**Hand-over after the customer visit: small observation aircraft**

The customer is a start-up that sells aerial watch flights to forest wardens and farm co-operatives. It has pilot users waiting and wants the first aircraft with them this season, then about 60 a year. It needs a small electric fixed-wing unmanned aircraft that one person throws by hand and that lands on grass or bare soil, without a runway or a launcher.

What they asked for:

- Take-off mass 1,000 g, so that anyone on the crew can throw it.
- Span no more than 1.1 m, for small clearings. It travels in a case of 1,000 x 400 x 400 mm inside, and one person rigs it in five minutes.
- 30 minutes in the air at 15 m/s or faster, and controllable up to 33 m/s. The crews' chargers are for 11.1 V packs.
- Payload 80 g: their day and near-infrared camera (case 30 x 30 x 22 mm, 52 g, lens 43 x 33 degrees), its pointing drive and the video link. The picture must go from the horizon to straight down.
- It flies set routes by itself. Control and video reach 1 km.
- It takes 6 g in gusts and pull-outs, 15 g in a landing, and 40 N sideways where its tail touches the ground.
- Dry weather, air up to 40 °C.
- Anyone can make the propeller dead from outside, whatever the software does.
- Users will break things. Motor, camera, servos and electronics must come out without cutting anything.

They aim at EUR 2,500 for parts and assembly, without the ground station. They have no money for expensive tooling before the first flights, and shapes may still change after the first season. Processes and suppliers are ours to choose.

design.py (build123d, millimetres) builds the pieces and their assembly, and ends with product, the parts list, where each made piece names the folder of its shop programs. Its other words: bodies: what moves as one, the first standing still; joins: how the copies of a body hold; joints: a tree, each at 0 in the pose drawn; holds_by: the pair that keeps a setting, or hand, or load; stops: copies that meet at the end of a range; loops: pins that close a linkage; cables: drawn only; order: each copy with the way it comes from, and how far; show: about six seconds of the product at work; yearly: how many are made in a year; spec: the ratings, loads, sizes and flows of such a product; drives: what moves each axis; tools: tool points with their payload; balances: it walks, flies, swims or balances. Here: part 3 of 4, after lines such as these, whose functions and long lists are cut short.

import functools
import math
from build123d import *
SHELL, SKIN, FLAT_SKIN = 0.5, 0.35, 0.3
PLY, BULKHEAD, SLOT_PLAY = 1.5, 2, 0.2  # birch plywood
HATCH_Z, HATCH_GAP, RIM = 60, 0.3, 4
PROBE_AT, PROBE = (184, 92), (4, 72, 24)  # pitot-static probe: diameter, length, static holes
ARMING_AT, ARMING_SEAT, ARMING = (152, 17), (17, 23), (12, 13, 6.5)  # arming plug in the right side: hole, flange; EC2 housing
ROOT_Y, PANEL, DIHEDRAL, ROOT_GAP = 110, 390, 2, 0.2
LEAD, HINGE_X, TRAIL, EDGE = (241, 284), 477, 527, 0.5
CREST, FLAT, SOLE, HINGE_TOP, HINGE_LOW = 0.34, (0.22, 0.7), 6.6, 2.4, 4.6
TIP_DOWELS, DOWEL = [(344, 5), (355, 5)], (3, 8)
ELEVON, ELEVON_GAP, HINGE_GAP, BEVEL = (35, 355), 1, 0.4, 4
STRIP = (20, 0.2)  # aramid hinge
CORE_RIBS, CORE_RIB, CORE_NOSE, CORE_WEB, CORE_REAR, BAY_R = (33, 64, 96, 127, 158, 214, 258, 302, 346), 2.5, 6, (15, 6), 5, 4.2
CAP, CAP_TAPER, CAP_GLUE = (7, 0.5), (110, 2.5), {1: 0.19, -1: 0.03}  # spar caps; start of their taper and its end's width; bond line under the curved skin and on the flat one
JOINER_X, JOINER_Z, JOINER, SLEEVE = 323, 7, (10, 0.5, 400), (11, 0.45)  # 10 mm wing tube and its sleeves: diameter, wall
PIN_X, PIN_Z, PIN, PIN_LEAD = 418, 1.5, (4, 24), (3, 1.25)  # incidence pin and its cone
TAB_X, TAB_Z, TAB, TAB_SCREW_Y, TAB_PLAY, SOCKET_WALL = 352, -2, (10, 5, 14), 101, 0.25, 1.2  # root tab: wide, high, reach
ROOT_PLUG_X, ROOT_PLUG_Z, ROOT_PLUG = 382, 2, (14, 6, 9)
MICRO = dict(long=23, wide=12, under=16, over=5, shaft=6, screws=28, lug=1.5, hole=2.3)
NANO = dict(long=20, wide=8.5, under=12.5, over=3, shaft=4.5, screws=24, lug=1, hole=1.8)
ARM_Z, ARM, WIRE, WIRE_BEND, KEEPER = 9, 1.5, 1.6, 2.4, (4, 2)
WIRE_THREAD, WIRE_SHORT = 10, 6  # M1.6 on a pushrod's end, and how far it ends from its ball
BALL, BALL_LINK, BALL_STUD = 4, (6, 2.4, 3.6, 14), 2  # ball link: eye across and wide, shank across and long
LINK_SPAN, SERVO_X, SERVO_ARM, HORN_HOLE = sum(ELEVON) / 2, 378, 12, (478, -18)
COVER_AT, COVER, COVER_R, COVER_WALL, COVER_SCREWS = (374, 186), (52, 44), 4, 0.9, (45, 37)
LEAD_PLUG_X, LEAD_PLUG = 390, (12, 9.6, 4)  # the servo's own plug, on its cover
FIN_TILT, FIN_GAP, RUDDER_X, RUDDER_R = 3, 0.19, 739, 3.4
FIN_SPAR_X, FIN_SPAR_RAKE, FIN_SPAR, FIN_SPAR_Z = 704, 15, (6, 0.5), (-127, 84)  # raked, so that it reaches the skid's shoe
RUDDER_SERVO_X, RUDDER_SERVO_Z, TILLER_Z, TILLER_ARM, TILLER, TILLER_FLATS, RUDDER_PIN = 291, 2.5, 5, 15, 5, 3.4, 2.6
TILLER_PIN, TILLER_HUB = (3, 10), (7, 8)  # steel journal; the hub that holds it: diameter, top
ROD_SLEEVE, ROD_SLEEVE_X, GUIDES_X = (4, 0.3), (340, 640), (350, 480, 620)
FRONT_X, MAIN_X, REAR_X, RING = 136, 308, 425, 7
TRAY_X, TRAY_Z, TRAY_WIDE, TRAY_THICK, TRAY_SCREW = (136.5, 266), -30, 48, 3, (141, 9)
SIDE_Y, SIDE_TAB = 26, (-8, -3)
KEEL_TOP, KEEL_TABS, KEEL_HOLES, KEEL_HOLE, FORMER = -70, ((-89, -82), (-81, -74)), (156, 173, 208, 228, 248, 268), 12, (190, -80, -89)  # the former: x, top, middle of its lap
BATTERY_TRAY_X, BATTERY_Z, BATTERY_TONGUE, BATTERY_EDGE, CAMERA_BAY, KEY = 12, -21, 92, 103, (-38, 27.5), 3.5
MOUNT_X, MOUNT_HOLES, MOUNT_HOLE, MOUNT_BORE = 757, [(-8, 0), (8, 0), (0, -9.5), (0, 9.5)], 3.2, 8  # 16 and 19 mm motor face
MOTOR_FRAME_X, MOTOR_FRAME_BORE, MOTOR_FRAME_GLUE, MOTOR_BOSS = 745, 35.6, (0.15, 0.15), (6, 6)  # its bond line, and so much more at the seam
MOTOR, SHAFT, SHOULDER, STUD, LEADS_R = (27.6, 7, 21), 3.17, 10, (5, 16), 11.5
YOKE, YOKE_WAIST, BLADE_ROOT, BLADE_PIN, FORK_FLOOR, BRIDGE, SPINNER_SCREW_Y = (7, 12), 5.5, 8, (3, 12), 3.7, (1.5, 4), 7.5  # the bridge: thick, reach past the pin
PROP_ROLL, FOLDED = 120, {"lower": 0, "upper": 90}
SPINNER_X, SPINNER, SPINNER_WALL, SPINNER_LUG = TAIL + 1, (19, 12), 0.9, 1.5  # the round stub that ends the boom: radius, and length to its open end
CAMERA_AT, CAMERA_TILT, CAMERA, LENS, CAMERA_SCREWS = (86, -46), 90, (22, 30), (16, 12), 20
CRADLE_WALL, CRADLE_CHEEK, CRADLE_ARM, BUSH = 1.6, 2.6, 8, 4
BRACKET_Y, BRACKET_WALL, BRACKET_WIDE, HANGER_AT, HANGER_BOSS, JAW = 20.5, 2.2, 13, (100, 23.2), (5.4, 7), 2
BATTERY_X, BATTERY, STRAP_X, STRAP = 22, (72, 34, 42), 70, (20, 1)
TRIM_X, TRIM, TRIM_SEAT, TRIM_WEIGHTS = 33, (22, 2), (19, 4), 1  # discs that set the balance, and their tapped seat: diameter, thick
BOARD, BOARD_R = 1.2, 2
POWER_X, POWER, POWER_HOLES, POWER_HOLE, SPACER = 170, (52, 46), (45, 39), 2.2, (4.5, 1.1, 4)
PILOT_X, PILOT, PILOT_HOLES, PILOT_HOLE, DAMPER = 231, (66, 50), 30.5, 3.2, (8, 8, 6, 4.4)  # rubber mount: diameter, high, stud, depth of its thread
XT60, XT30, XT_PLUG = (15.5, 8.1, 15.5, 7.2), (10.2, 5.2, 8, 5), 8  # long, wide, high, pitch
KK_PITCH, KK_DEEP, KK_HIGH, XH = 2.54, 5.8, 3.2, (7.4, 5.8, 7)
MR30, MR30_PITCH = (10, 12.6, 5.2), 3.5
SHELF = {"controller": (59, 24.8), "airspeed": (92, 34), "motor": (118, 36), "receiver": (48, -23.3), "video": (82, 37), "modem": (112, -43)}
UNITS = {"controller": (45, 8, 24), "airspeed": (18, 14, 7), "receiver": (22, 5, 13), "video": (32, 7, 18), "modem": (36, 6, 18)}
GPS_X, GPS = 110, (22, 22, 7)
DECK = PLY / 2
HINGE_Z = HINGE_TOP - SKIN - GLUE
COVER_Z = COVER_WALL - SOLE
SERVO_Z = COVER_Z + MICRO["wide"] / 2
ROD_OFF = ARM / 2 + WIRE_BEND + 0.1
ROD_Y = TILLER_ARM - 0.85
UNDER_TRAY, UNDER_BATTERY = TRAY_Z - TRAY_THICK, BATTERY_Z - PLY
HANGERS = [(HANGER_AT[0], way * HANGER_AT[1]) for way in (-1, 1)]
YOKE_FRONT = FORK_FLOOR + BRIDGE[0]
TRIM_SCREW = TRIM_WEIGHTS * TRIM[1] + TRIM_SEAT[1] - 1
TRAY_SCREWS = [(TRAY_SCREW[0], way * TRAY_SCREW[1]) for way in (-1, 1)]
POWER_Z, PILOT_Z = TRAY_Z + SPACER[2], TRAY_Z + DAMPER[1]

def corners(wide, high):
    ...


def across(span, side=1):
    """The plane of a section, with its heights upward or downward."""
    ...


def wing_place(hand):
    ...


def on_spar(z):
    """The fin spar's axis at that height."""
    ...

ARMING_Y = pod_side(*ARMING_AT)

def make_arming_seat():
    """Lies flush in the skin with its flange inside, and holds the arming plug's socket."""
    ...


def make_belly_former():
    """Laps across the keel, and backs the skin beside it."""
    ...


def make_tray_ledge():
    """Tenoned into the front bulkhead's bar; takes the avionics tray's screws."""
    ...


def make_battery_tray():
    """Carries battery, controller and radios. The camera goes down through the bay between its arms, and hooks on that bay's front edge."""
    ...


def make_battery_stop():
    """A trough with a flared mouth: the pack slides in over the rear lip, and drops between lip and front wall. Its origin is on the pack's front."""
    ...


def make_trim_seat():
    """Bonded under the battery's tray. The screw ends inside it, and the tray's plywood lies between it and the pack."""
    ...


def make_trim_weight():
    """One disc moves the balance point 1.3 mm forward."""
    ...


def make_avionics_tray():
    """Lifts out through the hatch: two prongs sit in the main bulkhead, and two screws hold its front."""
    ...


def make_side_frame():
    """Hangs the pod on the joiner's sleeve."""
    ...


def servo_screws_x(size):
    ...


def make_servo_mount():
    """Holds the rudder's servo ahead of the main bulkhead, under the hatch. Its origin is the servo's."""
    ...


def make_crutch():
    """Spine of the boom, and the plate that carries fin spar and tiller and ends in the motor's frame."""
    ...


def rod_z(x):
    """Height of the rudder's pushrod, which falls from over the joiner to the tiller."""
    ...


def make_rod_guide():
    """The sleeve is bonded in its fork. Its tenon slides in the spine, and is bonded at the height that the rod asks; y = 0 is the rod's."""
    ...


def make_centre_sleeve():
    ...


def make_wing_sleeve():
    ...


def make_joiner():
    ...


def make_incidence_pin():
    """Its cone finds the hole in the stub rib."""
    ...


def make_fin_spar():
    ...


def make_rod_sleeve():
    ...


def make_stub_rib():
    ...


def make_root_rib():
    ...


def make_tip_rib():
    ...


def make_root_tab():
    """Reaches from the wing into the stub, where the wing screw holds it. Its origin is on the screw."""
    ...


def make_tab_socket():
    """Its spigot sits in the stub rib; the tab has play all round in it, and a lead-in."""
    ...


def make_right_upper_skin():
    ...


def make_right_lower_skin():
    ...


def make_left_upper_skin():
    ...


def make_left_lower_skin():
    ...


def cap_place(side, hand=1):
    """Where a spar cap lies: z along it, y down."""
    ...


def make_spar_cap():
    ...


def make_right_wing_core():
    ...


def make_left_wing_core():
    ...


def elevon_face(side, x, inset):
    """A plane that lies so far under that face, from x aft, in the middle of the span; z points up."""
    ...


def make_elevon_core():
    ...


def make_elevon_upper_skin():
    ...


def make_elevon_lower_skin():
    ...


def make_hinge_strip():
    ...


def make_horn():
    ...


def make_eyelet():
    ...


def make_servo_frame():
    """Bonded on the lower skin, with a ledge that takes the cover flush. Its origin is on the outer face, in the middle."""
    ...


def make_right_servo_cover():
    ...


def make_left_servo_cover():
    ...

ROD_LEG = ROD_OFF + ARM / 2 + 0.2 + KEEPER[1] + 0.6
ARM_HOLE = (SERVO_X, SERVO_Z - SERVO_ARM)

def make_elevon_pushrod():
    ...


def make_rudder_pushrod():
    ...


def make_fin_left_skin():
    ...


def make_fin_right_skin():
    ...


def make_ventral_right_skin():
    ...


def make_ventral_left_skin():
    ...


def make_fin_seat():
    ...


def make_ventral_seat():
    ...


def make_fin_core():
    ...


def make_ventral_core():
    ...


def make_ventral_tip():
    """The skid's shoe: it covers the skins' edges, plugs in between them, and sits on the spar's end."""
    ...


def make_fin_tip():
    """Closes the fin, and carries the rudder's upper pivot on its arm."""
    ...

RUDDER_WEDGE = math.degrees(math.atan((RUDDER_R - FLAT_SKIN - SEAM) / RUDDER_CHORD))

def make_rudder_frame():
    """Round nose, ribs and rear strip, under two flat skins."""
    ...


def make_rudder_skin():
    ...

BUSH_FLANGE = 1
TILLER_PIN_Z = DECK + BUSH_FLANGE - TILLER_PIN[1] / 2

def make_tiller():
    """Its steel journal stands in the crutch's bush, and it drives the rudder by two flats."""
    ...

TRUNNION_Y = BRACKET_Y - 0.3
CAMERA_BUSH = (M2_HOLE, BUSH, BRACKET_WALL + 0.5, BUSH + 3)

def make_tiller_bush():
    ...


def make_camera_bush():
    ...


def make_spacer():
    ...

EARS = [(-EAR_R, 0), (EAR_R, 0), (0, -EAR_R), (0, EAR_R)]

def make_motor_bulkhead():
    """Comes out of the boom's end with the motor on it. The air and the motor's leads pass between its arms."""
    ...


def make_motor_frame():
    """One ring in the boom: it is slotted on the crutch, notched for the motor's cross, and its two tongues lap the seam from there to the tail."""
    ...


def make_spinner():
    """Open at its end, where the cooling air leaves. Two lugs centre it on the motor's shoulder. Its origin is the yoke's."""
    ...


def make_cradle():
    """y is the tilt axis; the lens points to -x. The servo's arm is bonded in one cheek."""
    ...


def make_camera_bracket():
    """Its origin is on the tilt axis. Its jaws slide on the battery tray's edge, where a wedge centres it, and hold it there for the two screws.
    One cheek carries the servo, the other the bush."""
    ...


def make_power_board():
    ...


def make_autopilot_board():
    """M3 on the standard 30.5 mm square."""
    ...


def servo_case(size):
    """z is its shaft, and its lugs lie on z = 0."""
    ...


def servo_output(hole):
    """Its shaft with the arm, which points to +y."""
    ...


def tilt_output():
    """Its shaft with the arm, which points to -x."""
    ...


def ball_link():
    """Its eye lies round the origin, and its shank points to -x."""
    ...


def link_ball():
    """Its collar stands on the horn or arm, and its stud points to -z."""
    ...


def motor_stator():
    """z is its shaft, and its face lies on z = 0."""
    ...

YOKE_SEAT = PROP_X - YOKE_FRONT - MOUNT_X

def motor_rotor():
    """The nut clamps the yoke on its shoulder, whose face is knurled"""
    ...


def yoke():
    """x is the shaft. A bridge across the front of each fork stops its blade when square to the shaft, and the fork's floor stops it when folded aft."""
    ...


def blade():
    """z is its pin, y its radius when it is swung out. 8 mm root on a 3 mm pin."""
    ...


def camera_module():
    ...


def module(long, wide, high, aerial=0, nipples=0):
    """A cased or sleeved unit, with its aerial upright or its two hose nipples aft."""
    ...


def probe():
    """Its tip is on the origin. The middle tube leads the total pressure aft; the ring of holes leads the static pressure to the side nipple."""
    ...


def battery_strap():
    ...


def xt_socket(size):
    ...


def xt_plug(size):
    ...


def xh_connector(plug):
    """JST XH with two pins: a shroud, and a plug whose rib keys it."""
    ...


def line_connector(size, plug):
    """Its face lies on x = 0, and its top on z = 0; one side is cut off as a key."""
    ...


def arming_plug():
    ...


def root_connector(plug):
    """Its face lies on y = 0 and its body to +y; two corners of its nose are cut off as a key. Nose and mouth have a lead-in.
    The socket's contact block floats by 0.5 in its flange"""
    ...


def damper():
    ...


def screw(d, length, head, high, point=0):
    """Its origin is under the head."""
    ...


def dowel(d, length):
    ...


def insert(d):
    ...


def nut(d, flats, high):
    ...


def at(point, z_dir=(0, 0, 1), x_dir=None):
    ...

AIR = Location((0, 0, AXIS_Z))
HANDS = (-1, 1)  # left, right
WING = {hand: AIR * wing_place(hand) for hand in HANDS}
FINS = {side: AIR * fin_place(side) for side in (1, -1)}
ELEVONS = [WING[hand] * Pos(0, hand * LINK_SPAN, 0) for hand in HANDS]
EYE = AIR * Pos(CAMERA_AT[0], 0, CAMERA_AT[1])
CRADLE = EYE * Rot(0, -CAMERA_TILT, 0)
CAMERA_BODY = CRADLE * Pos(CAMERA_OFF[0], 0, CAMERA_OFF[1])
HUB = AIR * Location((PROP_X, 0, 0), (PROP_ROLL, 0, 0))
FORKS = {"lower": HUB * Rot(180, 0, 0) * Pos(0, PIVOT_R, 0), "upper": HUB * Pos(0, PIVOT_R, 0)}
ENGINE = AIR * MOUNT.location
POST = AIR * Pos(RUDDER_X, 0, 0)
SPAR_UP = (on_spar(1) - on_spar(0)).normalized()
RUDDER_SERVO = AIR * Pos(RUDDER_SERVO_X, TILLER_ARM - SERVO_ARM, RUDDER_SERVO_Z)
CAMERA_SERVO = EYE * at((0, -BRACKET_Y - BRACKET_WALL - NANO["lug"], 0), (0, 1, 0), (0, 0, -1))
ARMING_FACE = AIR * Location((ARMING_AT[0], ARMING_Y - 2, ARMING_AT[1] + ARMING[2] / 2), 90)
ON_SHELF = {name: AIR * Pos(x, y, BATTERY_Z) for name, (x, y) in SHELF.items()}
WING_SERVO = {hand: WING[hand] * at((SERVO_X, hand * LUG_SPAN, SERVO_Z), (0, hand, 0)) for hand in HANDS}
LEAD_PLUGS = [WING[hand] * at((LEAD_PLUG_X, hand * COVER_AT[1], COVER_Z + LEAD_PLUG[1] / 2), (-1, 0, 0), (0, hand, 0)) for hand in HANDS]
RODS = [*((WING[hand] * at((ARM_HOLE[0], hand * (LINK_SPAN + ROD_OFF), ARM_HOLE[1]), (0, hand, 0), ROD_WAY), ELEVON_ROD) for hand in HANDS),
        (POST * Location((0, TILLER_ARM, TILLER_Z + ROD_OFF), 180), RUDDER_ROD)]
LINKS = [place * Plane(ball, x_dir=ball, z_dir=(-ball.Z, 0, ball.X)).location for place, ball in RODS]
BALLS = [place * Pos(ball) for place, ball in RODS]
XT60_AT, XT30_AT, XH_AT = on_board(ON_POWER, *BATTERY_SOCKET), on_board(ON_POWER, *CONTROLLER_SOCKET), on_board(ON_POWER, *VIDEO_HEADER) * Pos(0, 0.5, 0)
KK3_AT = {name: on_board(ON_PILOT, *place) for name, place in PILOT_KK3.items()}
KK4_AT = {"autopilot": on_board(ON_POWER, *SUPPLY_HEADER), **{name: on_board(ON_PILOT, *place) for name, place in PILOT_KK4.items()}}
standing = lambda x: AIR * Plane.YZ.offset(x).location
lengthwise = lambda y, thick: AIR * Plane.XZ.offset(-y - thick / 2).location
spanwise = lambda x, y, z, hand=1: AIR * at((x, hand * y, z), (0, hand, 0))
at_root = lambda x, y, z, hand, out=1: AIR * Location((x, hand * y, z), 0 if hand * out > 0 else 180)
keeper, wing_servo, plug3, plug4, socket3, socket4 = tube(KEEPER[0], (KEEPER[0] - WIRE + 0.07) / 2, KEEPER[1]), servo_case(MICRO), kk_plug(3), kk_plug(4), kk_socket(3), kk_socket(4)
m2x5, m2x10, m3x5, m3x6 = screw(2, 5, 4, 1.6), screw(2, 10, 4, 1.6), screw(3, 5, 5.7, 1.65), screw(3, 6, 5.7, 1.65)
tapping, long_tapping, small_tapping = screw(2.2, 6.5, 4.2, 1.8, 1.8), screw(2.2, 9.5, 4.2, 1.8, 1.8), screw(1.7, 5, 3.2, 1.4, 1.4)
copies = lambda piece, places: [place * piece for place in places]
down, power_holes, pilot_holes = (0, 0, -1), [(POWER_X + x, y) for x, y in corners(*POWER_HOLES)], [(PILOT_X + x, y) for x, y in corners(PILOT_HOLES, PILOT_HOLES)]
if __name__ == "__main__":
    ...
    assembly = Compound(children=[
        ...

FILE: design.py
        standing(FORMER[0]) * make_belly_former(),  # Belly former-1
        AIR * make_tray_ledge(),  # Tray ledge-1
        AIR * Pos(0, 0, UNDER_BATTERY) * make_battery_tray(),  # Battery tray-1
        AIR * Pos(BATTERY_X, 0, BATTERY_Z) * make_battery_stop(),  # Battery stop-1
        AIR * at((TRIM_X, 0, UNDER_BATTERY), down) * make_trim_seat(),  # Trim seat-1
        *copies(make_trim_weight(), [AIR * at((TRIM_X, 0, UNDER_BATTERY - TRIM_SEAT[1] - k * TRIM[1]), down) for k in range(TRIM_WEIGHTS)]),  # Trim weight
        AIR * at((TRIM_X, 0, UNDER_BATTERY - TRIM_SEAT[1] - TRIM_WEIGHTS * TRIM[1]), down) * screw(3, TRIM_SCREW, 5.7, 1.65),  # Trim screw-1
        AIR * Pos(0, 0, UNDER_TRAY) * make_avionics_tray(),  # Avionics tray-1
        *copies(long_tapping, [AIR * Pos(x, y, TRAY_Z) for x, y in TRAY_SCREWS]),  # Tray screw
        *copies(make_side_frame(), [lengthwise(hand * SIDE_Y, PLY) for hand in HANDS]),  # Side frame
        AIR * Pos(0, 0, -DECK) * make_crutch(),  # Crutch-1
        *copies(make_rod_guide(), [Pos(0, 0, rod_z(x + DECK)) * standing(x) for x in GUIDES_X]),  # Rod guide
        spanwise(JOINER_X, -ROOT_Y, JOINER_Z) * make_centre_sleeve(),  # Centre sleeve-1
        *copies(make_stub_rib(), [lengthwise(hand * (ROOT_Y - BULKHEAD / 2), BULKHEAD) for hand in HANDS]),  # Stub rib
        *copies(make_tab_socket(), [at_root(TAB_X, TAB_SCREW_Y, TAB_Z, hand) for hand in HANDS]),  # Tab socket
        *copies(root_connector(False), [at_root(ROOT_PLUG_X, ROOT_Y, ROOT_PLUG_Z, hand, -1) for hand in HANDS]),  # Root socket
        AIR * Pos(*PROBE_AT, 0) * probe(),  # Pitot tube-1
        AIR * make_arming_seat(),  # Arming seat-1

        spanwise(JOINER_X, -JOINER[2] / 2, JOINER_Z) * make_joiner(),  # Joiner-1
        WING[-1] * make_left_wing_core(),  # Left wing core-1
        WING[1] * make_right_wing_core(),  # Right wing core-1
        WING[-1] * make_left_upper_skin(),  # Left upper skin-1
        WING[-1] * make_left_lower_skin(),  # Left lower skin-1
        WING[1] * make_right_upper_skin(),  # Right upper skin-1
        WING[1] * make_right_lower_skin(),  # Right lower skin-1
        *copies(make_spar_cap(), [WING[hand] * cap_place(side, hand) * Location((0, CAP[1] / 2, 0), (90, 0, 0)) for hand in HANDS for side in (1, -1)]),  # Spar cap
        *copies(make_wing_sleeve(), [spanwise(JOINER_X, ROOT_Y + ROOT_GAP, JOINER_Z, hand) for hand in HANDS]),  # Wing sleeve
        *copies(make_root_rib(), [lengthwise(hand * (ROOT_Y + ROOT_GAP + BULKHEAD / 2), BULKHEAD) for hand in HANDS]),  # Root rib
        *copies(make_tip_rib(), [WING[hand] * across(hand * (PANEL - PLY / 2) + PLY / 2).location for hand in HANDS]),  # Tip rib
        *copies(dowel(*DOWEL), [WING[hand] * at((x, hand * (PANEL + 0.2 - DOWEL[1]), z), (0, hand, 0)) for hand in HANDS for x, z in TIP_DOWELS]),  # Tip dowel
        *copies(make_incidence_pin(), [spanwise(PIN_X, ROOT_Y - PIN[1] / 2, PIN_Z, hand) for hand in HANDS]),  # Incidence pin
        *copies(make_root_tab(), [at_root(TAB_X, TAB_SCREW_Y, TAB_Z, hand) for hand in HANDS]),  # Root tab
        *copies(insert(3), [AIR * at((TAB_X, hand * TAB_SCREW_Y, TAB_Z), down) for hand in HANDS]),  # Insert
        *copies(m3x6, [AIR * at((TAB_X, hand * TAB_SCREW_Y, TAB_Z - 2), down) for hand in HANDS]),  # Wing screw
        *copies(root_connector(True), [at_root(ROOT_PLUG_X, ROOT_Y + ROOT_GAP, ROOT_PLUG_Z, hand) for hand in HANDS]),  # Root plug

        *copies(make_elevon_core(), ELEVONS),  # Elevon core
        *copies(make_elevon_upper_skin(), [place * elevon_face(1, HINGE_X + HINGE_GAP, FLAT_SKIN) for place in ELEVONS]),  # Elevon upper skin
        *copies(make_elevon_lower_skin(), [place * elevon_face(-1, HINGE_X + BEVEL, 0) for place in ELEVONS]),  # Elevon lower skin
        *copies(make_hinge_strip(), [place * elevon_face(1, HINGE_X, SKIN + 0.03 + STRIP[1]) for place in ELEVONS]),  # Hinge strip
        *copies(make_horn(), ELEVONS),  # Horn
        *copies(make_servo_frame(), [WING[hand] * Pos(COVER_AT[0], hand * COVER_AT[1], -SOLE) for hand in HANDS]),  # Servo frame
        WING[-1] * make_left_servo_cover(),  # Left servo cover-1
        WING[1] * make_right_servo_cover(),  # Right servo cover-1
        *copies(wing_servo, WING_SERVO.values()),  # Elevon servo
        *copies(servo_output(WIRE), [WING_SERVO[hand] * Rot(0, 0, 90 - 90 * hand) for hand in HANDS]),  # Elevon servo arm
        *copies(tapping, [WING_SERVO[hand] * Pos(x, 0, MICRO["lug"]) for hand in HANDS for x in servo_screws_x(MICRO)]),  # Servo screw
        *copies(line_connector(LEAD_PLUG, False), LEAD_PLUGS),  # Lead socket
        *copies(line_connector(LEAD_PLUG, True), LEAD_PLUGS),  # Lead plug
        *copies(small_tapping, [WING[hand] * at((COVER_AT[0] + x, hand * COVER_AT[1] + y, -SOLE), down) for hand in HANDS for x, y in corners(*COVER_SCREWS)]),  # Cover screw
        *copies(make_elevon_pushrod(), [place for place, _ in RODS[:2]]),  # Elevon pushrod
        *copies(keeper, [place * Pos(0, 0, 0.6 - ROD_LEG) for place, _ in RODS]),  # Keeper
        *copies(ball_link(), LINKS),  # Ball link
        *copies(link_ball(), BALLS),  # Link ball
        *copies(nut(2, 4, 1.6), [place * at((0, 0, -ROD_OFF - ARM / 2), down) for place in BALLS]),  # Link nut

        AIR * at(on_spar(FIN_SPAR_Z[0]), tuple(SPAR_UP), (0, 1, 0)) * make_fin_spar(),  # Fin spar-1
        FINS[1] * make_fin_seat(),  # Fin seat-1
        FINS[-1] * make_ventral_seat(),  # Ventral seat-1
        FINS[1] * make_fin_core(),  # Fin core-1
        FINS[1] * make_fin_left_skin(),  # Fin left skin-1
        FINS[1] * make_fin_right_skin(),  # Fin right skin-1
        FINS[1] * make_fin_tip(),  # Fin tip-1
        FINS[-1] * make_ventral_core(),  # Ventral core-1
        FINS[-1] * make_ventral_left_skin(),  # Ventral left skin-1
        FINS[-1] * make_ventral_right_skin(),  # Ventral right skin-1
        FINS[-1] * make_ventral_tip(),  # Ventral tip-1
        POST * make_rudder_frame(),  # Rudder frame-1
        *copies(make_rudder_skin(), [POST * Location((0, hand * (RUDDER_R - FLAT_SKIN / 2), 0), -hand * RUDDER_WEDGE) * Plane.XZ.offset(-FLAT_SKIN / 2).location for hand in HANDS]),  # Rudder skin
        POST * make_tiller(),  # Tiller-1
        POST * Pos(0, 0, TILLER_PIN_Z) * dowel(*TILLER_PIN),  # Tiller pin-1
        POST * Pos(0, TILLER_ARM, TILLER_Z) * make_eyelet(),  # Eyelet-1
        POST * Pos(0, 0, DECK) * make_tiller_bush(),  # Tiller bush-1
        RUDDER_SERVO * make_servo_mount(),  # Servo mount-1
        RUDDER_SERVO * wing_servo,  # Rudder servo-1
        RUDDER_SERVO * servo_output(BALL_STUD),  # Rudder servo arm-1
        *copies(tapping, [RUDDER_SERVO * Pos(x, 0, MICRO["lug"]) for x in servo_screws_x(MICRO)]),  # Rudder servo screw
        RODS[2][0] * make_rudder_pushrod(),  # Rudder pushrod-1
        AIR * at((ROD_SLEEVE_X[0], ROD_Y, rod_z(ROD_SLEEVE_X[0])), (1, 0, rod_z(1) - rod_z(0))) * make_rod_sleeve(),  # Rod sleeve-1

        AIR * make_motor_frame(),  # Motor frame-1
        *copies(insert(2), [ENGINE * Pos(x, y, -BULKHEAD) for x, y in EARS]),  # Frame insert
        ENGINE * Pos(0, 0, -BULKHEAD) * make_motor_bulkhead(),  # Motor bulkhead-1
        *copies(screw(2, 6, 3.8, 2), [ENGINE * Pos(x, y, 0) for x, y in EARS]),  # Frame screw
        ENGINE * motor_stator(),  # Motor stator-1
        ENGINE * motor_rotor(),  # Motor rotor-1
        *copies(m3x6, [ENGINE * at((x, y, -BULKHEAD), down) for x, y in MOUNT_HOLES]),  # Motor screw
        HUB * yoke(),  # Yoke-1
        HUB * at((YOKE[0] / 2, 0, 0), (1, 0, 0)) * nut(STUD[0], 8, 6.2),  # Propeller nut-1
        *copies(blade(), [fork * Rot(0, 0, -FOLDED[name]) for name, fork in FORKS.items()]),  # Blade
        *copies(dowel(*BLADE_PIN), [fork * Pos(0, 0, -BLADE_PIN[1] / 2) for fork in FORKS.values()]),  # Blade pin
        HUB * make_spinner(),  # Spinner-1
        *copies(m2x5, [HUB * at((-YOKE_FRONT - SPINNER_LUG, way * SPINNER_SCREW_Y, 0), (-1, 0, 0)) for way in (-1, 1)]),  # Spinner screw

        EYE * make_camera_bracket(),  # Camera bracket-1
        *copies(long_tapping, [AIR * Pos(x, y, BATTERY_Z + 0.1 + JAW) for x, y in HANGERS]),  # Bracket screw
        CAMERA_SERVO * servo_case(NANO),  # Camera servo-1
        CAMERA_SERVO * tilt_output(),  # Camera servo shaft-1
        *copies(small_tapping, [CAMERA_SERVO * at((x, 0, 0), down) for x in servo_screws_x(NANO)]),  # Camera servo screw
        CRADLE * make_cradle(),  # Cradle-1
        CAMERA_BODY * camera_module(),  # Camera-1
        *copies(m2x5, [CAMERA_BODY * at((CAMERA[0] / 2 + CRADLE_WALL, 0, z), (1, 0, 0)) for z in (-CAMERA_SCREWS / 2, CAMERA_SCREWS / 2)]),  # Camera screw
        EYE * at((0, TRUNNION_Y + CAMERA_BUSH[2], 0), (0, 1, 0)) * make_camera_bush(),  # Camera bush-1
        EYE * at((0, TRUNNION_Y + CAMERA_BUSH[2] + BUSH_FLANGE, 0), (0, 1, 0)) * screw(2.2, 8, 4.2, 1.8, 1.8),  # Pivot screw-1

        AIR * Pos(POWER_X, 0, POWER_Z) * make_power_board(),  # Power board-1
        *copies(make_spacer(), [AIR * Pos(x, y, TRAY_Z) for x, y in power_holes]),  # Spacer
        *copies(m2x10, [AIR * Pos(x, y, POWER_Z + BOARD) for x, y in power_holes]),  # Power board screw
        *copies(nut(2, 4, 1.6), [AIR * at((x, y, UNDER_TRAY), down) for x, y in power_holes]),  # M2 nut
        AIR * Pos(PILOT_X, 0, PILOT_Z) * make_autopilot_board(),  # Autopilot board-1
        *copies(damper(), [AIR * Pos(x, y, TRAY_Z) for x, y in pilot_holes]),  # Rubber mount
        *copies(nut(3, 5.5, 2.4), [AIR * at((x, y, UNDER_TRAY), down) for x, y in pilot_holes]),  # M3 nut
        *copies(m3x5, [AIR * Pos(x, y, PILOT_Z + BOARD) for x, y in pilot_holes]),  # Autopilot screw
        XT60_AT * xt_socket(XT60),  # Battery socket-1
        XT60_AT * xt_plug(XT60),  # Battery plug-1
        XT30_AT * xt_socket(XT30),  # Power socket-1
        XT30_AT * xt_plug(XT30),  # Power plug-1
        XH_AT * xh_connector(False),  # Video header-1
        XH_AT * xh_connector(True),  # Video plug-1
        ARMING_FACE * line_connector(ARMING, False),  # Arming socket-1
        ARMING_FACE * arming_plug(),  # Arming plug-1
        *copies(socket3, KK3_AT.values()),  # Servo header
        *copies(plug3, KK3_AT.values()),  # Servo plug
        *copies(socket4, KK4_AT.values()),  # Signal header
        *copies(plug4, KK4_AT.values()),  # Signal plug
        ON_SHELF["controller"] * module(*UNITS["controller"]),  # Speed controller-1
        ON_SHELF["motor"] * Pos(0, 0, MR30[2]) * line_connector(MR30, False),  # Motor socket-1
        ON_SHELF["motor"] * Pos(0, 0, MR30[2]) * line_connector(MR30, True),  # Motor plug-1
        ON_SHELF["modem"] * module(*UNITS["modem"], aerial=52),  # Telemetry modem-1
        ON_SHELF["video"] * module(*UNITS["video"], aerial=44),  # Video transmitter-1
        ON_SHELF["airspeed"] * Pos(0, 0, -PLY - UNITS["airspeed"][2]) * module(*UNITS["airspeed"], nipples=5),  # Airspeed sensor-1
        ON_SHELF["receiver"] * module(*UNITS["receiver"], aerial=36),  # Command receiver-1
        AIR * Pos(GPS_X, 0, HATCH_Z + HATCH_GAP + PLY) * module(*GPS),  # Satellite receiver-1
        AIR * Pos(BATTERY_X + BATTERY[0] / 2, 0, BATTERY_Z) * module(*BATTERY),  # Battery-1
        AIR * Pos(STRAP_X, 0, BATTERY_Z - DECK) * battery_strap(),  # Battery strap-1
    ])


# The product

UP, DOWN, AFT, FORE, RIGHT, LEFT = (0, 0, 1), (0, 0, -1), (1, 0, 0), (-1, 0, 0), (0, 1, 0), (0, -1, 0)

SIDE_NAME, NUMBER = {-1: "left", 1: "right"}, {-1: 1, 1: 2}
BLACK, WOOD, NYLON = "#16171a plastic", "birch", "black plastic"


def spot(place, *point):
    return [round(v, 3) for v in (place * Pos(*point or (0, 0, 0))).position]


def heading(place, *way):
    return [round(v, 5) for v in (place * Pos(*way)).position - place.position]


def several(name, *numbers):
    return [f"{name}-{n}" for n in numbers]


def made(material, finish, *names, **words):
    return {name: {"folder": name.lower().replace(" ", "_"), "material": material, "finish": finish, **words} for name in names}


def unit(what, grams, finish=NYLON, material="PA6", **words):
    return {"bought": what, "grams": grams, "finish": finish, "material": material, **words}


def tapped(d, pitch, start, end):
    return {"male": False, "d": d, "pitch": pitch, "from": list(start), "to": list(end)}


def put(names, way=None, travel=30, **words):
    return {"put": [names] if isinstance(names, str) else names, **({"from": list(way), "travel": travel} if way else {}), **words}


def group(name, *steps):
    return {"group": name, "steps": list(steps)}


def glued(piece, *others):
    return [[piece, other, "glue"] for other in others]


def wing_joins(hand):
    n, side = NUMBER[hand], SIDE_NAME[hand].title()
    core, upper, lower, caps = f"{side} wing core-1", f"{side} upper skin-1", f"{side} lower skin-1", several("Spar cap", 2 * n - 1, 2 * n)
    return [*glued(core, upper, lower, *caps, f"Wing sleeve-{n}", f"Tip rib-{n}", f"Incidence pin-{n}"), *glued(upper, lower, caps[0], f"Root rib-{n}", f"Tip rib-{n}", f"Hinge strip-{n}"),
            *glued(lower, caps[1], f"Root rib-{n}", f"Tip rib-{n}", f"Servo frame-{n}"), *glued(f"Tip rib-{n}", *several("Tip dowel", 2 * n - 1, 2 * n)),
            *glued(f"Root rib-{n}", f"Wing sleeve-{n}", f"Incidence pin-{n}", f"Root tab-{n}", f"Root plug-{n}"), [f"Insert-{n}", f"Root tab-{n}", "press"],
            *glued(f"Stub rib-{n}", "Centre sleeve-1", "Lower shell-1", "Upper shell-1", f"Tab socket-{n}", f"Root socket-{n}"),
            *glued(f"Side frame-{n}", "Centre sleeve-1", "Main bulkhead-1", "Rear bulkhead-1"),
            *glued(f"Elevon core-{n}", f"Elevon upper skin-{n}", f"Elevon lower skin-{n}", f"Horn-{n}"), *glued(f"Elevon upper skin-{n}", f"Elevon lower skin-{n}", f"Hinge strip-{n}"), *glued(f"Horn-{n}", f"Elevon lower skin-{n}"),
            *glued(f"{side} servo cover-1", f"Lead socket-{n}"), [f"Lead plug-{n}", f"Lead socket-{n}", "press"],
            [f"Keeper-{n}", f"Elevon pushrod-{n}", "press"], *glued(f"{side} seam strip-1", "Lower shell-1", "Upper shell-1", "Crutch-1", "Boom bulkhead-1")]


def wing_joints(hand):
    side, wing, span = SIDE_NAME[hand], WING[hand], heading(WING[hand], 0, 1, 0)
    return [{"name": f"{side} elevon", "type": "hinge", "on": "frame", "moves": f"{side} elevon", "at": spot(wing, HINGE_X, hand * LINK_SPAN, HINGE_Z), "axis": span, "range": [-20, 20], "flexes": f"Hinge strip-{NUMBER[hand]}"},
            {"name": f"{side} servo", "type": "hinge", "on": "frame", "moves": f"{side} servo arm", "at": spot(WING_SERVO[hand], 0, 0, 4), "axis": span},
            {"name": f"{side} rod", "type": "hinge", "on": f"{side} servo arm", "moves": f"{side} rod", "at": spot(wing, ARM_HOLE[0], hand * LINK_SPAN, ARM_HOLE[1]), "axis": span}]


def wing_steps(hand):
    n, side, wing = NUMBER[hand], SIDE_NAME[hand], WING[hand]
    up, down, out, inward, root = heading(wing, *UP), heading(wing, *DOWN), heading(wing, 0, hand, 0), heading(wing, 0, -hand, 0), (0, -hand, 0)
    return [group(f"{side} root", put(f"Root rib-{n}"), put([f"Root tab-{n}", f"Root plug-{n}"], (0, hand, 0)), put(f"Insert-{n}", DOWN), put([f"Wing sleeve-{n}", f"Incidence pin-{n}"], root, 100)),
            group(f"{side} elevon", put(f"Elevon core-{n}"), put(f"Elevon lower skin-{n}", down), put(f"Horn-{n}", down)),
            group(f"{side} rod", put(f"Elevon pushrod-{n}"), put([f"Ball link-{n}", f"Link ball-{n}"], heading(LINKS[n - 1], *AFT))),
            group(f"{side} servo", put(f"{side.title()} servo cover-1"), put([f"Elevon servo-{n}", f"Elevon servo arm-{n}"], up), put(several("Servo screw", 2 * n - 1, 2 * n), out),
                  put(f"Lead socket-{n}", up), put(f"Lead plug-{n}", out)),
            group(f"{side} wing", put(f"{side.title()} wing core-1"), put(f"Spar cap-{2 * n - 1}", up), put(f"Spar cap-{2 * n}", down), put(f"@{side} root", root, 100), put(f"Tip rib-{n}", out),
                  put(several("Tip dowel", 2 * n - 1, 2 * n), out), put(f"{side.title()} lower skin-1", down), put(f"Servo frame-{n}", up), put(f"Hinge strip-{n}", up), put(f"{side.title()} upper skin-1", up),
                  put(f"@{side} elevon", down), put(f"Elevon upper skin-{n}", up), put(f"@{side} servo", down), put(several("Cover screw", *range(4 * n - 3, 4 * n + 1)), down),
                  put(f"@{side} rod", out, 15), put([f"Keeper-{n}", f"Link nut-{n}"], inward, 10)),
            put(f"@{side} wing", (0, hand, 0), 110), put(f"Wing screw-{n}", DOWN)]


def cable(d, finish, *points):
    """Points are (x, y, z) from the nose, or (body, x, y, z); a direction may follow."""
    points = [p if isinstance(p[0], str) else ("frame", *p) for p in points]
    ways = [p[4] if len(p) > 4 else (Vector(points[min(k + 1, len(points) - 1)][1:4]) - Vector(points[max(k - 1, 0)][1:4])).normalized() for k, p in enumerate(points)]
    return {"d": d, "finish": f"{finish} rubber", "through": [[p[0], spot(AIR, *p[1:4]), [round(v, 3) for v in way]] for p, way in zip(points, ways)]}


def ribbon(d, colours, *points):
    """Cores side by side."""
    lead, cores = cable(d, "red", *points), []
    for k, colour in enumerate(colours):
        through, beside = [], Vector(RIGHT if abs(lead["through"][0][2][1]) < 0.7 else AFT)
        for body, point, way in lead["through"]:
            beside = (beside - Vector(way) * beside.dot(Vector(way))).normalized()
            through.append([body, spot(Pos(Vector(point) + beside * ((d + 0.05) * (k - (len(colours) - 1) / 2)))), way])
        cores.append({**lead, "finish": f"{colour} rubber", "through": through})
    return cores


def servo_lead(*points, way=1):
    """Pulse, 5 V and return, of 0.14 mm2. The return lies on each header's right pin, and aft in the left wing's plugs; in the right wing's, which are turned round, it lies forward."""
    return ribbon(1.1, ("orange", "red", "brown")[::way], *points)


def on_plug(place):
    return (*spot(AIR.inverse() * place, 0, -0.5, KK_HIGH + 12.5), UP)


def on_pole(place, size, pole):
    """The back of an XT plug, at plus (1) or minus (-1)."""
    return (*spot(AIR.inverse() * place, pole * size[3] / 2, 0, size[2] + XT_PLUG), UP)


def into(point):
    return (*point[:3], DOWN)


def in_wing(hand, x, span, z, way=RIGHT):
    return (*spot(wing_place(hand), x, hand * span, z), heading(wing_place(hand), way[0], hand * way[1], way[2]))


def behind(name, y, z, way=FORE, more=0):
    """A place on the rear end of a unit on the battery's tray."""
    return SHELF[name][0] + UNITS[name][0] / 2 + more, SHELF[name][1] + y, BATTERY_Z + z, way


def at_arming(pole, way):
    return ARMING_AT[0] + 3 * pole, ARMING_Y - 2 - ARMING[0], ARMING_AT[1], way


NIPPLE_Z = -PLY - UNITS["airspeed"][2] / 2
LEAD_X, LEAD_Z = LEAD_PLUG_X + LEAD_PLUG[2] / 2, COVER_Z + LEAD_PLUG[1] / 2
(MR30_X, MR30_Y), MR30_Z, PHASES = SHELF["motor"], BATTERY_Z + MR30[2] / 2, ((-1, "blue"), (0, "yellow"), (1, "red"))
ELEVON_SERVO, RUDDER_DRIVE, CAMERA_DRIVE = "servo 13 g, metal gears 280:1, ball bearing, 5 V, 0.3 N m", "servo 9 g, 5 V, 0.18 N m", "servo 5 g, 5 V, 0.08 N m"
OUTRUNNER = "brushless outrunner motor 28 x 28, 1500 rpm/V, 11.1 V 220 W, two ball bearings, M5 propeller shaft"
LINK = "ball link 4 mm, for M1.6 rod, with M2 stud"

product = {
    "name": "Hand-launched tailless observation aircraft",
    "yearly": 60,
    "pieces": {
        **made("ASA", BLACK, "Lower shell", "Upper shell", "Hatch", "Left upper skin", "Left lower skin", "Right upper skin", "Right lower skin", "Elevon upper skin", "Elevon lower skin",
               "Fin left skin", "Fin right skin", "Ventral left skin", "Ventral right skin", "Rudder skin"),
        **made("foam", "#e6e0cc plastic", "Left wing core", "Right wing core", "Elevon core", "Fin core", "Ventral core"),
        **made("plywood", WOOD, "Hatch rim", "Hatch frame", "Front bulkhead", "Main bulkhead", "Rear bulkhead", "Battery tray", "Avionics tray", "Side frame", "Crutch", "Rod guide", "Stub rib", "Root rib",
               "Keel", "Belly former", "Boom bulkhead"),
        **made("plywood", "black paint", "Tip rib"),
        **made("PA12", NYLON, "Hatch tongue", "Root tab", "Tab socket", "Horn", "Servo frame", "Left servo cover", "Right servo cover", "Fin tip", "Rudder frame", "Tiller",
               "Spinner", "Camera bracket", "Cradle", "Battery stop", "Servo mount", "Ventral tip", "Motor frame", "Scoop", "Window frame", "Tray ledge", "Arming seat",
               "Nose seam strip", "Left seam strip", "Right seam strip", "Fin seat", "Ventral seat", "Nose scoop"),
        **made("acrylic", "clear", "Window"),
        **made("fabric", "black fabric", "Hinge strip", "Wear strip", "Pull tab", flexible=True),
        **made("phenolic laminate", "brown plastic", "Centre sleeve", "Wing sleeve", "Motor bulkhead", "Tiller bush"),
        **made("aluminium 7075-T6", "aluminium", "Joiner", "Incidence pin", "Fin spar", "Spar cap"),
        **made("stainless steel 304", "stainless steel", "Elevon pushrod", "Rudder pushrod", "Trim seat", "Trim weight"),
        **made("acetal (POM)", "white plastic", "Camera bush", "Spacer"),
        **made("ABS", "white plastic", "Rod sleeve"),
        **made("brass C360", "brass", "Eyelet"),
        **made("FR4", "green plastic", "Power board", "Autopilot board"),
        "Elevon servo": unit(ELEVON_SERVO, 12), "Elevon servo arm": unit(ELEVON_SERVO, 1, "white plastic"),
        "Rudder servo": unit(RUDDER_DRIVE, 8.4, "blue plastic"), "Rudder servo arm": unit(RUDDER_DRIVE, 0.6, "white plastic"),
        "Camera servo": unit(CAMERA_DRIVE, 4.7, "blue plastic"), "Camera servo shaft": unit(CAMERA_DRIVE, 0.3, "white plastic"),
        "Motor stator": unit(OUTRUNNER, 30, "black anodised aluminium", "aluminium 6061-T6", threads=[tapped(3, 0.5, (x, y, 0), (x, y, 5)) for x, y in MOUNT_HOLES]),
        "Motor rotor": unit(OUTRUNNER, 24, "black anodised aluminium", "steel C45", threads=[{**tapped(STUD[0], 0.8, (0, 0, YOKE_SEAT + 6), (0, 0, YOKE_SEAT + STUD[1])), "male": True}]),
        "Yoke": unit("yoke for a folding pusher propeller, with forward stops, 28 mm between pins, 8 mm roots, 5 mm bore", 6, "black anodised aluminium", "aluminium 6061-T6",
                     threads=[tapped(2, 0.4, (-YOKE_FRONT, y, 0), (0, y, 0)) for y in (-SPINNER_SCREW_Y, SPINNER_SCREW_Y)]),
        "Blade": unit("folding propeller blade 7 x 6, moulded carbon-filled nylon, sold as a balanced pair, 20000 rpm at most", 2, material="PA6-GF30"),
        "Ball link": unit(LINK, 0.2, threads=[tapped(WIRE, 0.35, (-BALL_LINK[3], 0, 0), (1.5 - WIRE_SHORT, 0, 0))]),
        "Link ball": unit(LINK, 0.4, "brass", "brass C360", threads=[{**tapped(BALL_STUD, 0.4, (0, 0, -ROD_OFF), (0, 0, -ROD_OFF - ARM / 2 - 2.5)), "male": True}]),
        "Pitot tube": unit("pitot-static probe 4 x 72, with two hose nipples", 2, "aluminium", "aluminium 6061-T6"),
        "Speed controller": unit("brushless speed controller 30 A, 11.1 V, with brake and a 5 V 1 A regulator", 24, "red plastic", "PVC"),
        "Battery": unit("lithium-polymer battery pack 3S 11.1 V 3 Ah, short form, with protection board and thermistor", 228, "blue plastic", "PVC"),
        "Battery strap": unit("hook-and-loop strap 20 x 200", 3, "black fabric", "fabric"),
        "Camera": unit("day and near-infrared camera in a metal case 30 x 30, with M12 lens of 43 x 33 degrees, 5 to 14 V 1 W", 52, "black anodised aluminium", "aluminium 6061-T6",
                       threads=[tapped(2, 0.4, (CAMERA[0] / 2, 0, z), (CAMERA[0] / 2 - 5, 0, z)) for z in (-CAMERA_SCREWS / 2, CAMERA_SCREWS / 2)]),
        "Video transmitter": unit("video transmitter 5.8 GHz with aerial, 11.1 V 2 W", 12, "aluminium", "aluminium 6061-T6"),
        "Telemetry modem": unit("telemetry modem 868 MHz with aerial, 5 V 0.5 W", 12, material="ABS"),
        "Command receiver": unit("command receiver 2.4 GHz with aerial, 5 V 0.3 W", 4, material="ABS"),
        "Airspeed sensor": unit("airspeed and height sensor, differential and static pressure, 5 V", 4, material="ABS"),
        "Satellite receiver": unit("satellite receiver with patch aerial, 5 V 0.2 W", 9, "#c9b28a plastic", "ABS"),
        "Battery socket": unit("XT60 board connector, pins, 60 A peak", 3, "yellow plastic"), "Battery plug": unit("XT60 cable connector, sleeves, 60 A peak", 3.4, "yellow plastic"),
        "Power socket": unit("XT30 board connector, sleeves, 30 A peak", 1, "yellow plastic"), "Power plug": unit("XT30 cable connector, pins, 30 A peak", 1.1, "yellow plastic"),
        "Video header": unit("JST XH header, 2 pins, 3 A", 0.2, "white plastic"), "Video plug": unit("JST XH plug, 2 pins, 3 A", 0.2, "white plastic"),
        "Motor socket": unit("MR30 cable connector, three poles, socket, 30 A peak", 1.5, "yellow plastic"), "Motor plug": unit("MR30 cable connector, three poles, plug, 30 A peak", 1.5, "yellow plastic"),
        "Arming socket": unit("EC2 cable connector, sleeves, 30 A peak", 1.3, "blue plastic"), "Arming plug": unit("EC2 arming plug with a 30 A fuse for its bridge, and a pull ring", 2, "red plastic"),
        "Servo header": unit("KK 254 header, 3 pins, 4 A", 0.3, "white plastic"), "Servo plug": unit("KK 254 plug, 3 pins, 4 A", 0.4, "white plastic"),
        "Signal header": unit("KK 254 header, 4 pins, 4 A", 0.4, "white plastic"), "Signal plug": unit("KK 254 plug, 4 pins, 4 A", 0.5, "white plastic"),
        "Root socket": unit("floating blind-mate panel socket, 4 pins, 2.54 mm", 1, "green plastic"), "Root plug": unit("blind-mate panel plug, 4 pins, 2.54 mm", 1, "green plastic"),
        "Lead socket": unit("servo lead socket, 3 pins, 2.54 mm", 0.5), "Lead plug": unit("servo lead plug, 3 pins, 2.54 mm", 0.4),
        "Rubber mount": unit("rubber mount 8 x 8, M3 stud and M3 thread", 1, "black rubber", "rubber", threads=[tapped(3, 0.5, (0, 0, DAMPER[1]), (0, 0, DAMPER[1] - DAMPER[3])), {**tapped(3, 0.5, (0, 0, 0), (0, 0, -DAMPER[2])), "male": True}]),
        "Keeper": unit("pushrod keeper for 1.6 mm wire", 0.03, "white plastic", "TPU"),
        "Magnet": {"bought": "MAGNET 6x2"}, "Hatch peg": {"bought": "ISO2338 3x4"}, "Tip dowel": {"bought": "ISO2338 3x8"}, "Blade pin": {"bought": "ISO2338 3x12"}, "Insert": {"bought": "INSERT M3x4"},
        "Wing screw": {"bought": "ISO7380 M3x6"}, "Motor screw": {"bought": "ISO7380 M3x6"}, "Autopilot screw": {"bought": "ISO7380 M3x5"}, "Propeller nut": {"bought": "ISO7040 M5", "finish": "blackened steel"},
        "Servo screw": {"bought": "TAPPING 2.2x6.5"}, "Pivot screw": {"bought": "TAPPING 2.2x8"}, "Cover screw": {"bought": "TAPPING 1.7x5"}, "Camera servo screw": {"bought": "TAPPING 1.7x5"},
        "Rudder servo screw": {"bought": "TAPPING 2.2x6.5"}, "Bracket screw": {"bought": "TAPPING 2.2x9.5"}, "Window screw": {"bought": "TAPPING 1.7x5", "finish": "blackened steel"}, "Tray screw": {"bought": "TAPPING 2.2x9.5"},
        "Spinner screw": {"bought": "ISO7045 M2x5"}, "Frame screw": {"bought": "ISO4762 M2x6"}, "Frame insert": {"bought": "INSERT M2x4"}, "Tiller pin": {"bought": "ISO2338 3x10"},
        "Link nut": {"bought": "ISO4032 M2"}, "Trim screw": {"bought": f"ISO7380 M3x{TRIM_SCREW}"},
        "Camera screw": {"bought": "ISO7045 M2x5"}, "Power board screw": {"bought": "ISO7045 M2x10"}, "M2 nut": {"bought": "ISO4032 M2"}, "M3 nut": {"bought": "ISO4032 M3"},
    },
    "bodies": {
        "frame": ["Lower shell-1"],
        **{name: copies for hand, n in NUMBER.items() for name, copies in (
            (f"{SIDE_NAME[hand]} elevon", [f"{piece}-{n}" for piece in ("Elevon core", "Elevon upper skin", "Elevon lower skin", "Horn", "Link ball", "Link nut")]),
            (f"{SIDE_NAME[hand]} servo arm", [f"Elevon servo arm-{n}"]),
            (f"{SIDE_NAME[hand]} rod", [f"{piece}-{n}" for piece in ("Elevon pushrod", "Keeper", "Ball link")]))},
        "rudder": ["Rudder frame-1", *several("Rudder skin", 1, 2), "Tiller-1", "Tiller pin-1", "Eyelet-1"],
        "rudder servo arm": ["Rudder servo arm-1", "Link ball-3", "Link nut-3"],
        "rudder rod": ["Rudder pushrod-1", "Keeper-3", "Ball link-3"],
        "propeller": ["Motor rotor-1", "Yoke-1", "Propeller nut-1", "Spinner-1", *several("Blade pin", 1, 2), *several("Spinner screw", 1, 2)],
        **{f"{name} blade": [f"Blade-{n}"] for n, name in enumerate(FORKS, 1)},
        "camera": ["Cradle-1", "Camera-1", "Camera servo shaft-1", *several("Camera screw", 1, 2), "Camera bush-1", "Pivot screw-1"],
    },
    "joins": [
        *(join for shell in ("Lower shell-1", "Upper shell-1") for join in glued(shell, "Front bulkhead-1", "Main bulkhead-1", "Rear bulkhead-1", "Boom bulkhead-1", "Nose seam strip-1", "Motor frame-1")),
        *glued("Fin seat-1", "Upper shell-1", "Fin spar-1"), *glued("Ventral seat-1", "Lower shell-1", "Fin spar-1"),
        *glued("Lower shell-1", "Upper shell-1", "Window frame-1", "Wear strip-1", "Scoop-1", "Nose scoop-1", "Keel-1", "Belly former-1", "Battery tray-1", "Ventral core-1", "Ventral left skin-1", "Ventral right skin-1"),
        *glued("Upper shell-1", "Hatch rim-1", "Arming seat-1", "Fin core-1", "Fin left skin-1", "Fin right skin-1"), *glued("Arming seat-1", "Arming socket-1"),
        *glued("Front bulkhead-1", "Battery tray-1", "Hatch rim-1", "Keel-1", "Tray ledge-1", "Nose seam strip-1"), *glued("Main bulkhead-1", "Hatch rim-1", "Crutch-1", "Servo mount-1", "Keel-1"),
        *glued("Crutch-1", "Rear bulkhead-1", "Boom bulkhead-1", "Motor frame-1", "Tiller bush-1", *several("Rod guide", 1, 2, 3)), *glued("Rod sleeve-1", *several("Rod guide", 1, 2, 3)),
        *glued("Keel-1", "Belly former-1"), *glued("Battery tray-1", "Battery stop-1", "Trim seat-1"), *glued("Nose seam strip-1", "Pitot tube-1"),
        *([insert, "Motor frame-1", "press"] for insert in several("Frame insert", 1, 2, 3, 4)),
        *glued("Hatch frame-1", "Hatch-1", "Hatch tongue-1", "Pull tab-1", *several("Magnet", 3, 4), *several("Hatch peg", 1, 2)), *glued("Hatch rim-1", *several("Magnet", 1, 2)),
        *([f"Magnet-{n}", f"Magnet-{n + 2}", "magnet"] for n in (1, 2)),
        *glued("Fin core-1", "Fin left skin-1", "Fin right skin-1", "Fin spar-1", "Fin tip-1"), *glued("Ventral core-1", "Ventral left skin-1", "Ventral right skin-1", "Fin spar-1", "Ventral tip-1"),
        *glued("Fin tip-1", "Fin left skin-1", "Fin right skin-1"), *glued("Ventral tip-1", "Ventral left skin-1", "Ventral right skin-1", "Fin spar-1"),
        *glued("Rudder frame-1", "Rudder skin-1", "Rudder skin-2", "Tiller-1"), *glued("Tiller-1", "Eyelet-1", "Tiller pin-1"),
        *wing_joins(-1), *wing_joins(1),
        ["Keeper-3", "Rudder pushrod-1", "press"], *([pin, "Yoke-1", "press"] for pin in several("Blade pin", 1, 2)), *glued("Cradle-1", "Camera servo shaft-1"),
        # Radios, sensor, controller and line sockets stick on foam tape and peel off; plugs hold by their contacts and friction locks, and pull out; the strap closes by hook and loop
        *glued("Battery tray-1", "Telemetry modem-1", "Video transmitter-1", "Airspeed sensor-1", "Command receiver-1", "Speed controller-1", "Motor socket-1"),
        *glued("Battery stop-1", "Command receiver-1", "Speed controller-1"),
        *glued("Hatch frame-1", "Satellite receiver-1"),
        ["Battery strap-1", "Battery-1", "tie"], ["Battery strap-1", "Battery tray-1", "tie"],
        *([socket, "Power board-1", "solder"] for socket in ("Battery socket-1", "Power socket-1", "Signal header-1", "Video header-1")),
        *([socket, "Autopilot board-1", "solder"] for socket in (*several("Servo header", *range(1, 6)), *several("Signal header", *range(2, 7)))),
        *([f"{kind} plug-1", f"{kind} socket-1", "press"] for kind in ("Battery", "Power", "Arming", "Motor")),
        *([f"{kind} plug-{n}", f"{kind} header-{n}", "press"] for kind, count in (("Servo", 5), ("Signal", 6), ("Video", 1)) for n in range(1, count + 1)),
    ],
    "joints": [
        *wing_joints(-1), *wing_joints(1),
        {"name": "rudder", "type": "hinge", "on": "frame", "moves": "rudder", "at": spot(POST), "axis": UP, "range": [-25, 25]},
        {"name": "rudder servo", "type": "hinge", "on": "frame", "moves": "rudder servo arm", "at": spot(RUDDER_SERVO, 0, 0, 4), "axis": UP},
        {"name": "rudder rod", "type": "hinge", "on": "rudder", "moves": "rudder rod", "at": spot(POST, 0, TILLER_ARM, TILLER_Z), "axis": UP},
        {"name": "propeller", "type": "hinge", "on": "frame", "moves": "propeller", "at": spot(ENGINE, 0, 0, 10), "axis": AFT},
        # The blades swing freely, and only aft of their running plane: whirling throws them out against their stops behind the fins, and the air folds them when the motor is braked
        *({"name": f"{name} blade", "type": "hinge", "on": "propeller", "moves": f"{name} blade", "at": spot(fork), "axis": heading(fork, *UP), "range": [FOLDED[name] - 90, FOLDED[name]], "holds_by": "load"}
          for name, fork in FORKS.items()),
        {"name": "camera tilt", "type": "hinge", "on": "frame", "moves": "camera", "at": spot(EYE), "axis": LEFT, "range": [-CAMERA_TILT, 90 - CAMERA_TILT]},
    ],
    "stops": [{"joint": f"{name} blade", "at": end, "between": [f"Blade-{n}", "Yoke-1"]} for n, name in enumerate(FORKS, 1) for end in (FOLDED[name] - 90, FOLDED[name])],
    "loops": [{"type": "ball", "between": pair, "at": spot(ball)} for pair, ball in zip((["left rod", "left elevon"], ["right rod", "right elevon"], ["rudder rod", "rudder servo arm"]), BALLS)],
    # The linkages gear the servos down by 20 : 12 at the elevons and 15 : 12 at the rudder
    "drives": [
        *({"joint": f"{SIDE_NAME[hand]} elevon", "by": [f"Elevon servo-{n}", f"Elevon servo arm-{n}"], "rated": 0.25, "peak": 0.5, "speed": 300} for hand, n in NUMBER.items()),
        {"joint": "rudder", "by": ["Rudder servo-1", "Rudder servo arm-1"], "rated": 0.11, "peak": 0.22, "speed": 400},
        {"joint": "propeller", "by": ["Motor stator-1", "Motor rotor-1"], "rated": 0.11, "peak": 0.13, "speed": 15000 * 6},
        {"joint": "camera tilt", "by": ["Camera servo-1", "Camera servo shaft-1"], "rated": 0.04, "peak": 0.08, "speed": 60},
    ],
    "tools": [{"on": "Camera-1", "at": spot(CAMERA_BODY, -CAMERA[0] / 2 - LENS[1], 0, 0), "payload_kg": 0.08}],
    "balances": True,
    # 11.1 V, 22 A peak: battery (XT60) > power board (1 mR shunt) > XT30 > arming plug in the skin (EC2, 30 A fuse) > speed controller (30 A) > MR30 > motor.
    #   Pulling the arming plug cuts the motor. None of these plugs fits a socket of another job or voltage.
    # 11.1 V, 0.3 A, filtered: power board (a fuse of its own, 0.75 A; XH plug) > video transmitter > camera, whose signal returns in the same cable.
    # 5 V, 5 A: the power board's converter (4 A fuse) > cores of 0.5 mm2, with the volts and amps as signals > autopilot > a resettable fuse each > two elevon servos
    #   (1 A stalled each, through the root plugs), rudder servo (0.6 A), camera servo (0.3 A). With the logic it is 3.35 A at the most.
    # 4.7 V, 0.45 A: through a diode from that rail and another from the speed controller's own regulator > command receiver, modem, satellite receiver, airspeed sensor
    #   (0.25 A together), and the autopilot's regulator for 3.3 V (0.2 A) > processor, gyros and accelerometers, standby barometer.
    # Camera, radios and sensor have small keyed sockets of their own, which aren't drawn, and a cable of 2 mm has several cores
    "cables": [
        *(cable(3, colour, (BATTERY_X + BATTERY[0], 2 * k - 9, 14, AFT), (125, 2 * k - 11, 20), (150 + k, k - 15, 19 + 2 * k), into(on_pole(XT60_AT, XT60, k))) for k, colour in ((1, "red"), (-1, "black"))),
        cable(3, "red", on_pole(XT30_AT, XT30, 1), (151, 9, 11), at_arming(1, RIGHT)),
        cable(3, "red", at_arming(-1, LEFT), (FRONT_X, 30, 13, FORE), (108, 27, 4), behind("controller", 0, 21.5)),
        cable(3, "black", on_pole(XT30_AT, XT30, -1), (143, 2, 6), (125, 20, 5), (104, 25, -1), behind("controller", 0, 18)),
        # The motor's leads have 1.3 mm2 in PTFE, and leave its face forward, between two arms of the cross
        *(cable(2.2, colour, behind("controller", 0, 12 + 2.4 * k, AFT), (97, 28 + k, -9 + 2.4 * k), (MR30_X - MR30[0], MR30_Y + MR30_PITCH * k, MR30_Z, AFT)) for k, colour in PHASES),
        *(cable(2.2, colour, (MR30_X + MR30[0], MR30_Y + MR30_PITCH * k, MR30_Z, AFT), (FRONT_X + 10, MR30_Y + 2.6 * k, MR30_Z, AFT), (200, 34 + 2.4 * k, -40), (MAIN_X, 14 + 2.4 * k, -58), (REAR_X, 10 + 2.4 * k, -30),
                (570, 9 + 2.4 * k, -13), (FIN_SPAR_X, 9 + 2.4 * k, -9), (MOTOR_FRAME_X, 2.4 * k, -LEADS_R, AFT), (MOUNT_X, 2.4 * k, -LEADS_R, AFT)) for k, colour in PHASES),
        *ribbon(1.6, ("black", "yellow", "white", "red"), on_plug(KK4_AT["autopilot"]), (197, -3, 2, AFT), into(on_plug(KK4_AT["power"]))),
        cable(2, "red", (*spot(AIR.inverse() * XH_AT, 0, 0, XH[2] + 2.8), UP), (178, -4, -2), (165, 22, -9), (FRONT_X, 40, -7, FORE), behind("video", 0, 16)),
        cable(2, "grey", on_plug(KK4_AT["modem"]), (192, 12, 10), (172, -30, 6), behind("modem", 0, 13)),
        cable(2, "grey", on_plug(KK4_AT["receiver"]), (184, -27, 10), (FRONT_X, -28, 4, FORE), (96, -24.5, 1), (76, -23.6, -7), behind("receiver", 0, 10)),
        cable(2, "grey", on_plug(KK4_AT["airspeed"]), (212, 31, 8), (178, 28, -20), (FRONT_X, 32, -30.5, FORE), behind("airspeed", 0, NIPPLE_Z)),
        cable(2, "black", on_plug(KK4_AT["satellites"]), (222, 18, 20), (226, -8, 42), (190, -6, 52), (145, 0, 65), (GPS_X + GPS[0] / 2, 0, HATCH_Z + 5, FORE)),
        *(core for hand in HANDS for core in servo_lead(on_plug(KK3_AT[f"{SIDE_NAME[hand]} servo"]), (278, hand * 29, 13), (JOINER_X, hand * 38, 17, AFT), (366, hand * 58, 6),
                                                        (ROOT_PLUG_X, hand * 88, ROOT_PLUG_Z, (0, hand, 0)), (ROOT_PLUG_X, hand * (ROOT_Y - ROOT_PLUG[2]), ROOT_PLUG_Z, (0, hand, 0)))),
        *(core for hand in HANDS for core in servo_lead((ROOT_PLUG_X, hand * (ROOT_Y + ROOT_GAP + ROOT_PLUG[2]), ROOT_PLUG_Z, (0, hand, 0)), *(in_wing(hand, ROOT_PLUG_X, span, 0) for span in CORE_RIBS[:4]),
                                                        in_wing(hand, ROOT_PLUG_X + 12, sum(CORE_RIBS[3:5]) / 2, 0), in_wing(hand, ROOT_PLUG_X, CORE_RIBS[4], 0), in_wing(hand, LEAD_X, COVER_AT[1] - LEAD_PLUG[0], LEAD_Z), way=-hand)),
        *(core for hand in HANDS for core in servo_lead(in_wing(hand, LEAD_X, COVER_AT[1] + LEAD_PLUG[0], LEAD_Z), in_wing(hand, LEAD_X - 1, 203.5, 4.5, UP), in_wing(hand, LEAD_X - 3, 198, 10, LEFT),
                                                        in_wing(hand, SERVO_X, 178, 11.5, LEFT), in_wing(hand, SERVO_X, 172.5, SERVO_Z + MICRO["wide"] / 2, DOWN), way=-hand)),
        cable(2, "white", on_plug(KK3_AT["controller"]), (246, -4, 14), (190, 26, 0), (FRONT_X, 31, -4, FORE), (104, 24, -5), behind("controller", 0, 5.5)),
        *servo_lead(on_plug(KK3_AT["rudder servo"]), (266, -4, 7), (278, -13, -2, DOWN), (280, TILLER_ARM - SERVO_ARM - MICRO["wide"] / 2, -11, RIGHT)),
        *servo_lead(on_plug(KK3_AT["camera servo"]), (246, 0, 8), (215, -34, -2), (165, -34, -24), (FRONT_X, -30, -27, FORE), (112, -31, -33), (CAMERA_AT[0] + NANO["wide"] / 2, -31, -34, FORE)),
        # The camera's lead hangs in a loop, which leaves it slack over the whole tilt
        cable(2, "yellow", ("camera", *spot(AIR.inverse() * CAMERA_BODY, 6, 0, -CAMERA[1] / 2), heading(CAMERA_BODY, *DOWN)), (FRONT_X, 0, -66, AFT), (149, 12, -62), (FRONT_X, 24, -54),
              (124, 24, -26, UP), (114, 31, -11), behind("video", 0, 12)),
        cable(3, "white", (PROBE_AT[0] + PROBE[1] + 6, PROBE_AT[1], 0, AFT), (277, 78, 3, LEFT), (258, 56, 0), (200, 48, -7), (165, 46, -21), (FRONT_X, 35.5, -26, FORE), behind("airspeed", 3, NIPPLE_Z, more=5)),
        cable(3, "white", (PROBE_AT[0] + PROBE[1] - 3, PROBE_AT[1] - 8, 0, LEFT), (246, 62, -3), (200, 47, -11), (165, 44, -26), (FRONT_X, 31, -26, FORE), behind("airspeed", -3, NIPPLE_Z, more=5)),
    ],
    # Machine screws and plain nuts go in with thread-locker; the wing screws have a nylon patch; the inserts are knurled and set hot
    "order": [
        group("cradle", put("Cradle-1"), put("Camera-1", heading(CRADLE, *FORE)), put(several("Camera screw", 1, 2), heading(CRADLE, *AFT))),
        group("camera", put("Camera bracket-1"), put("@cradle", DOWN, 45), put(["Camera servo-1", "Camera servo shaft-1"], LEFT), put(several("Camera servo screw", 1, 2), LEFT), put("Camera bush-1", RIGHT), put("Pivot screw-1", RIGHT)),
        group("nose", put("Battery tray-1"), put("Battery stop-1", UP), put("Battery strap-1", in_place="threaded"), put("Trim seat-1", DOWN),
              *(put(f"Trim weight-{k + 1}", DOWN) for k in range(TRIM_WEIGHTS)), put("Trim screw-1", DOWN),
              put(["Telemetry modem-1", "Video transmitter-1", "Command receiver-1", "Speed controller-1", "Motor socket-1"], UP, 90), put("Airspeed sensor-1", DOWN)),
        group("power board", put("Power board-1"), put(["Battery socket-1", "Power socket-1", "Signal header-1", "Video header-1"], UP)),
        group("autopilot", put("Autopilot board-1"), put([*several("Servo header", *range(1, 6)), *several("Signal header", *range(2, 7))], UP)),
        group("avionics", put("Avionics tray-1"), put([*several("Spacer", 1, 2, 3, 4), *several("Rubber mount", 1, 2, 3, 4)], UP), put(several("M3 nut", 1, 2, 3, 4), DOWN), put("@power board", UP), put("@autopilot", UP),
              put([*several("Power board screw", 1, 2, 3, 4), *several("Autopilot screw", 1, 2, 3, 4)], UP), put(several("M2 nut", 1, 2, 3, 4), DOWN)),
        *(group(f"{SIDE_NAME[hand]} stub", put(f"Stub rib-{n}"), put([f"Tab socket-{n}", f"Root socket-{n}"], (0, -hand, 0))) for hand, n in NUMBER.items()),
        group("rudder rod", put("Tiller-1"), put("Tiller pin-1", DOWN), put("Eyelet-1", UP), put("Rudder pushrod-1", UP), put("Keeper-3", DOWN),
              put("Rod sleeve-1", heading(LINKS[2], *AFT), 360), put(["Ball link-3", "Link ball-3"], heading(LINKS[2], *AFT))),
        group("motor frame", put("Motor frame-1"), put(several("Frame insert", 1, 2, 3, 4), AFT)),
        group("keel", put("Keel-1"), put("Belly former-1", DOWN), put("Front bulkhead-1", FORE), put("Tray ledge-1", AFT)),
        group("nose seam", put("Nose seam strip-1"), put("Pitot tube-1", AFT, 80)),
        group("spine", put("Crutch-1"), put("Boom bulkhead-1", FORE, 330)),
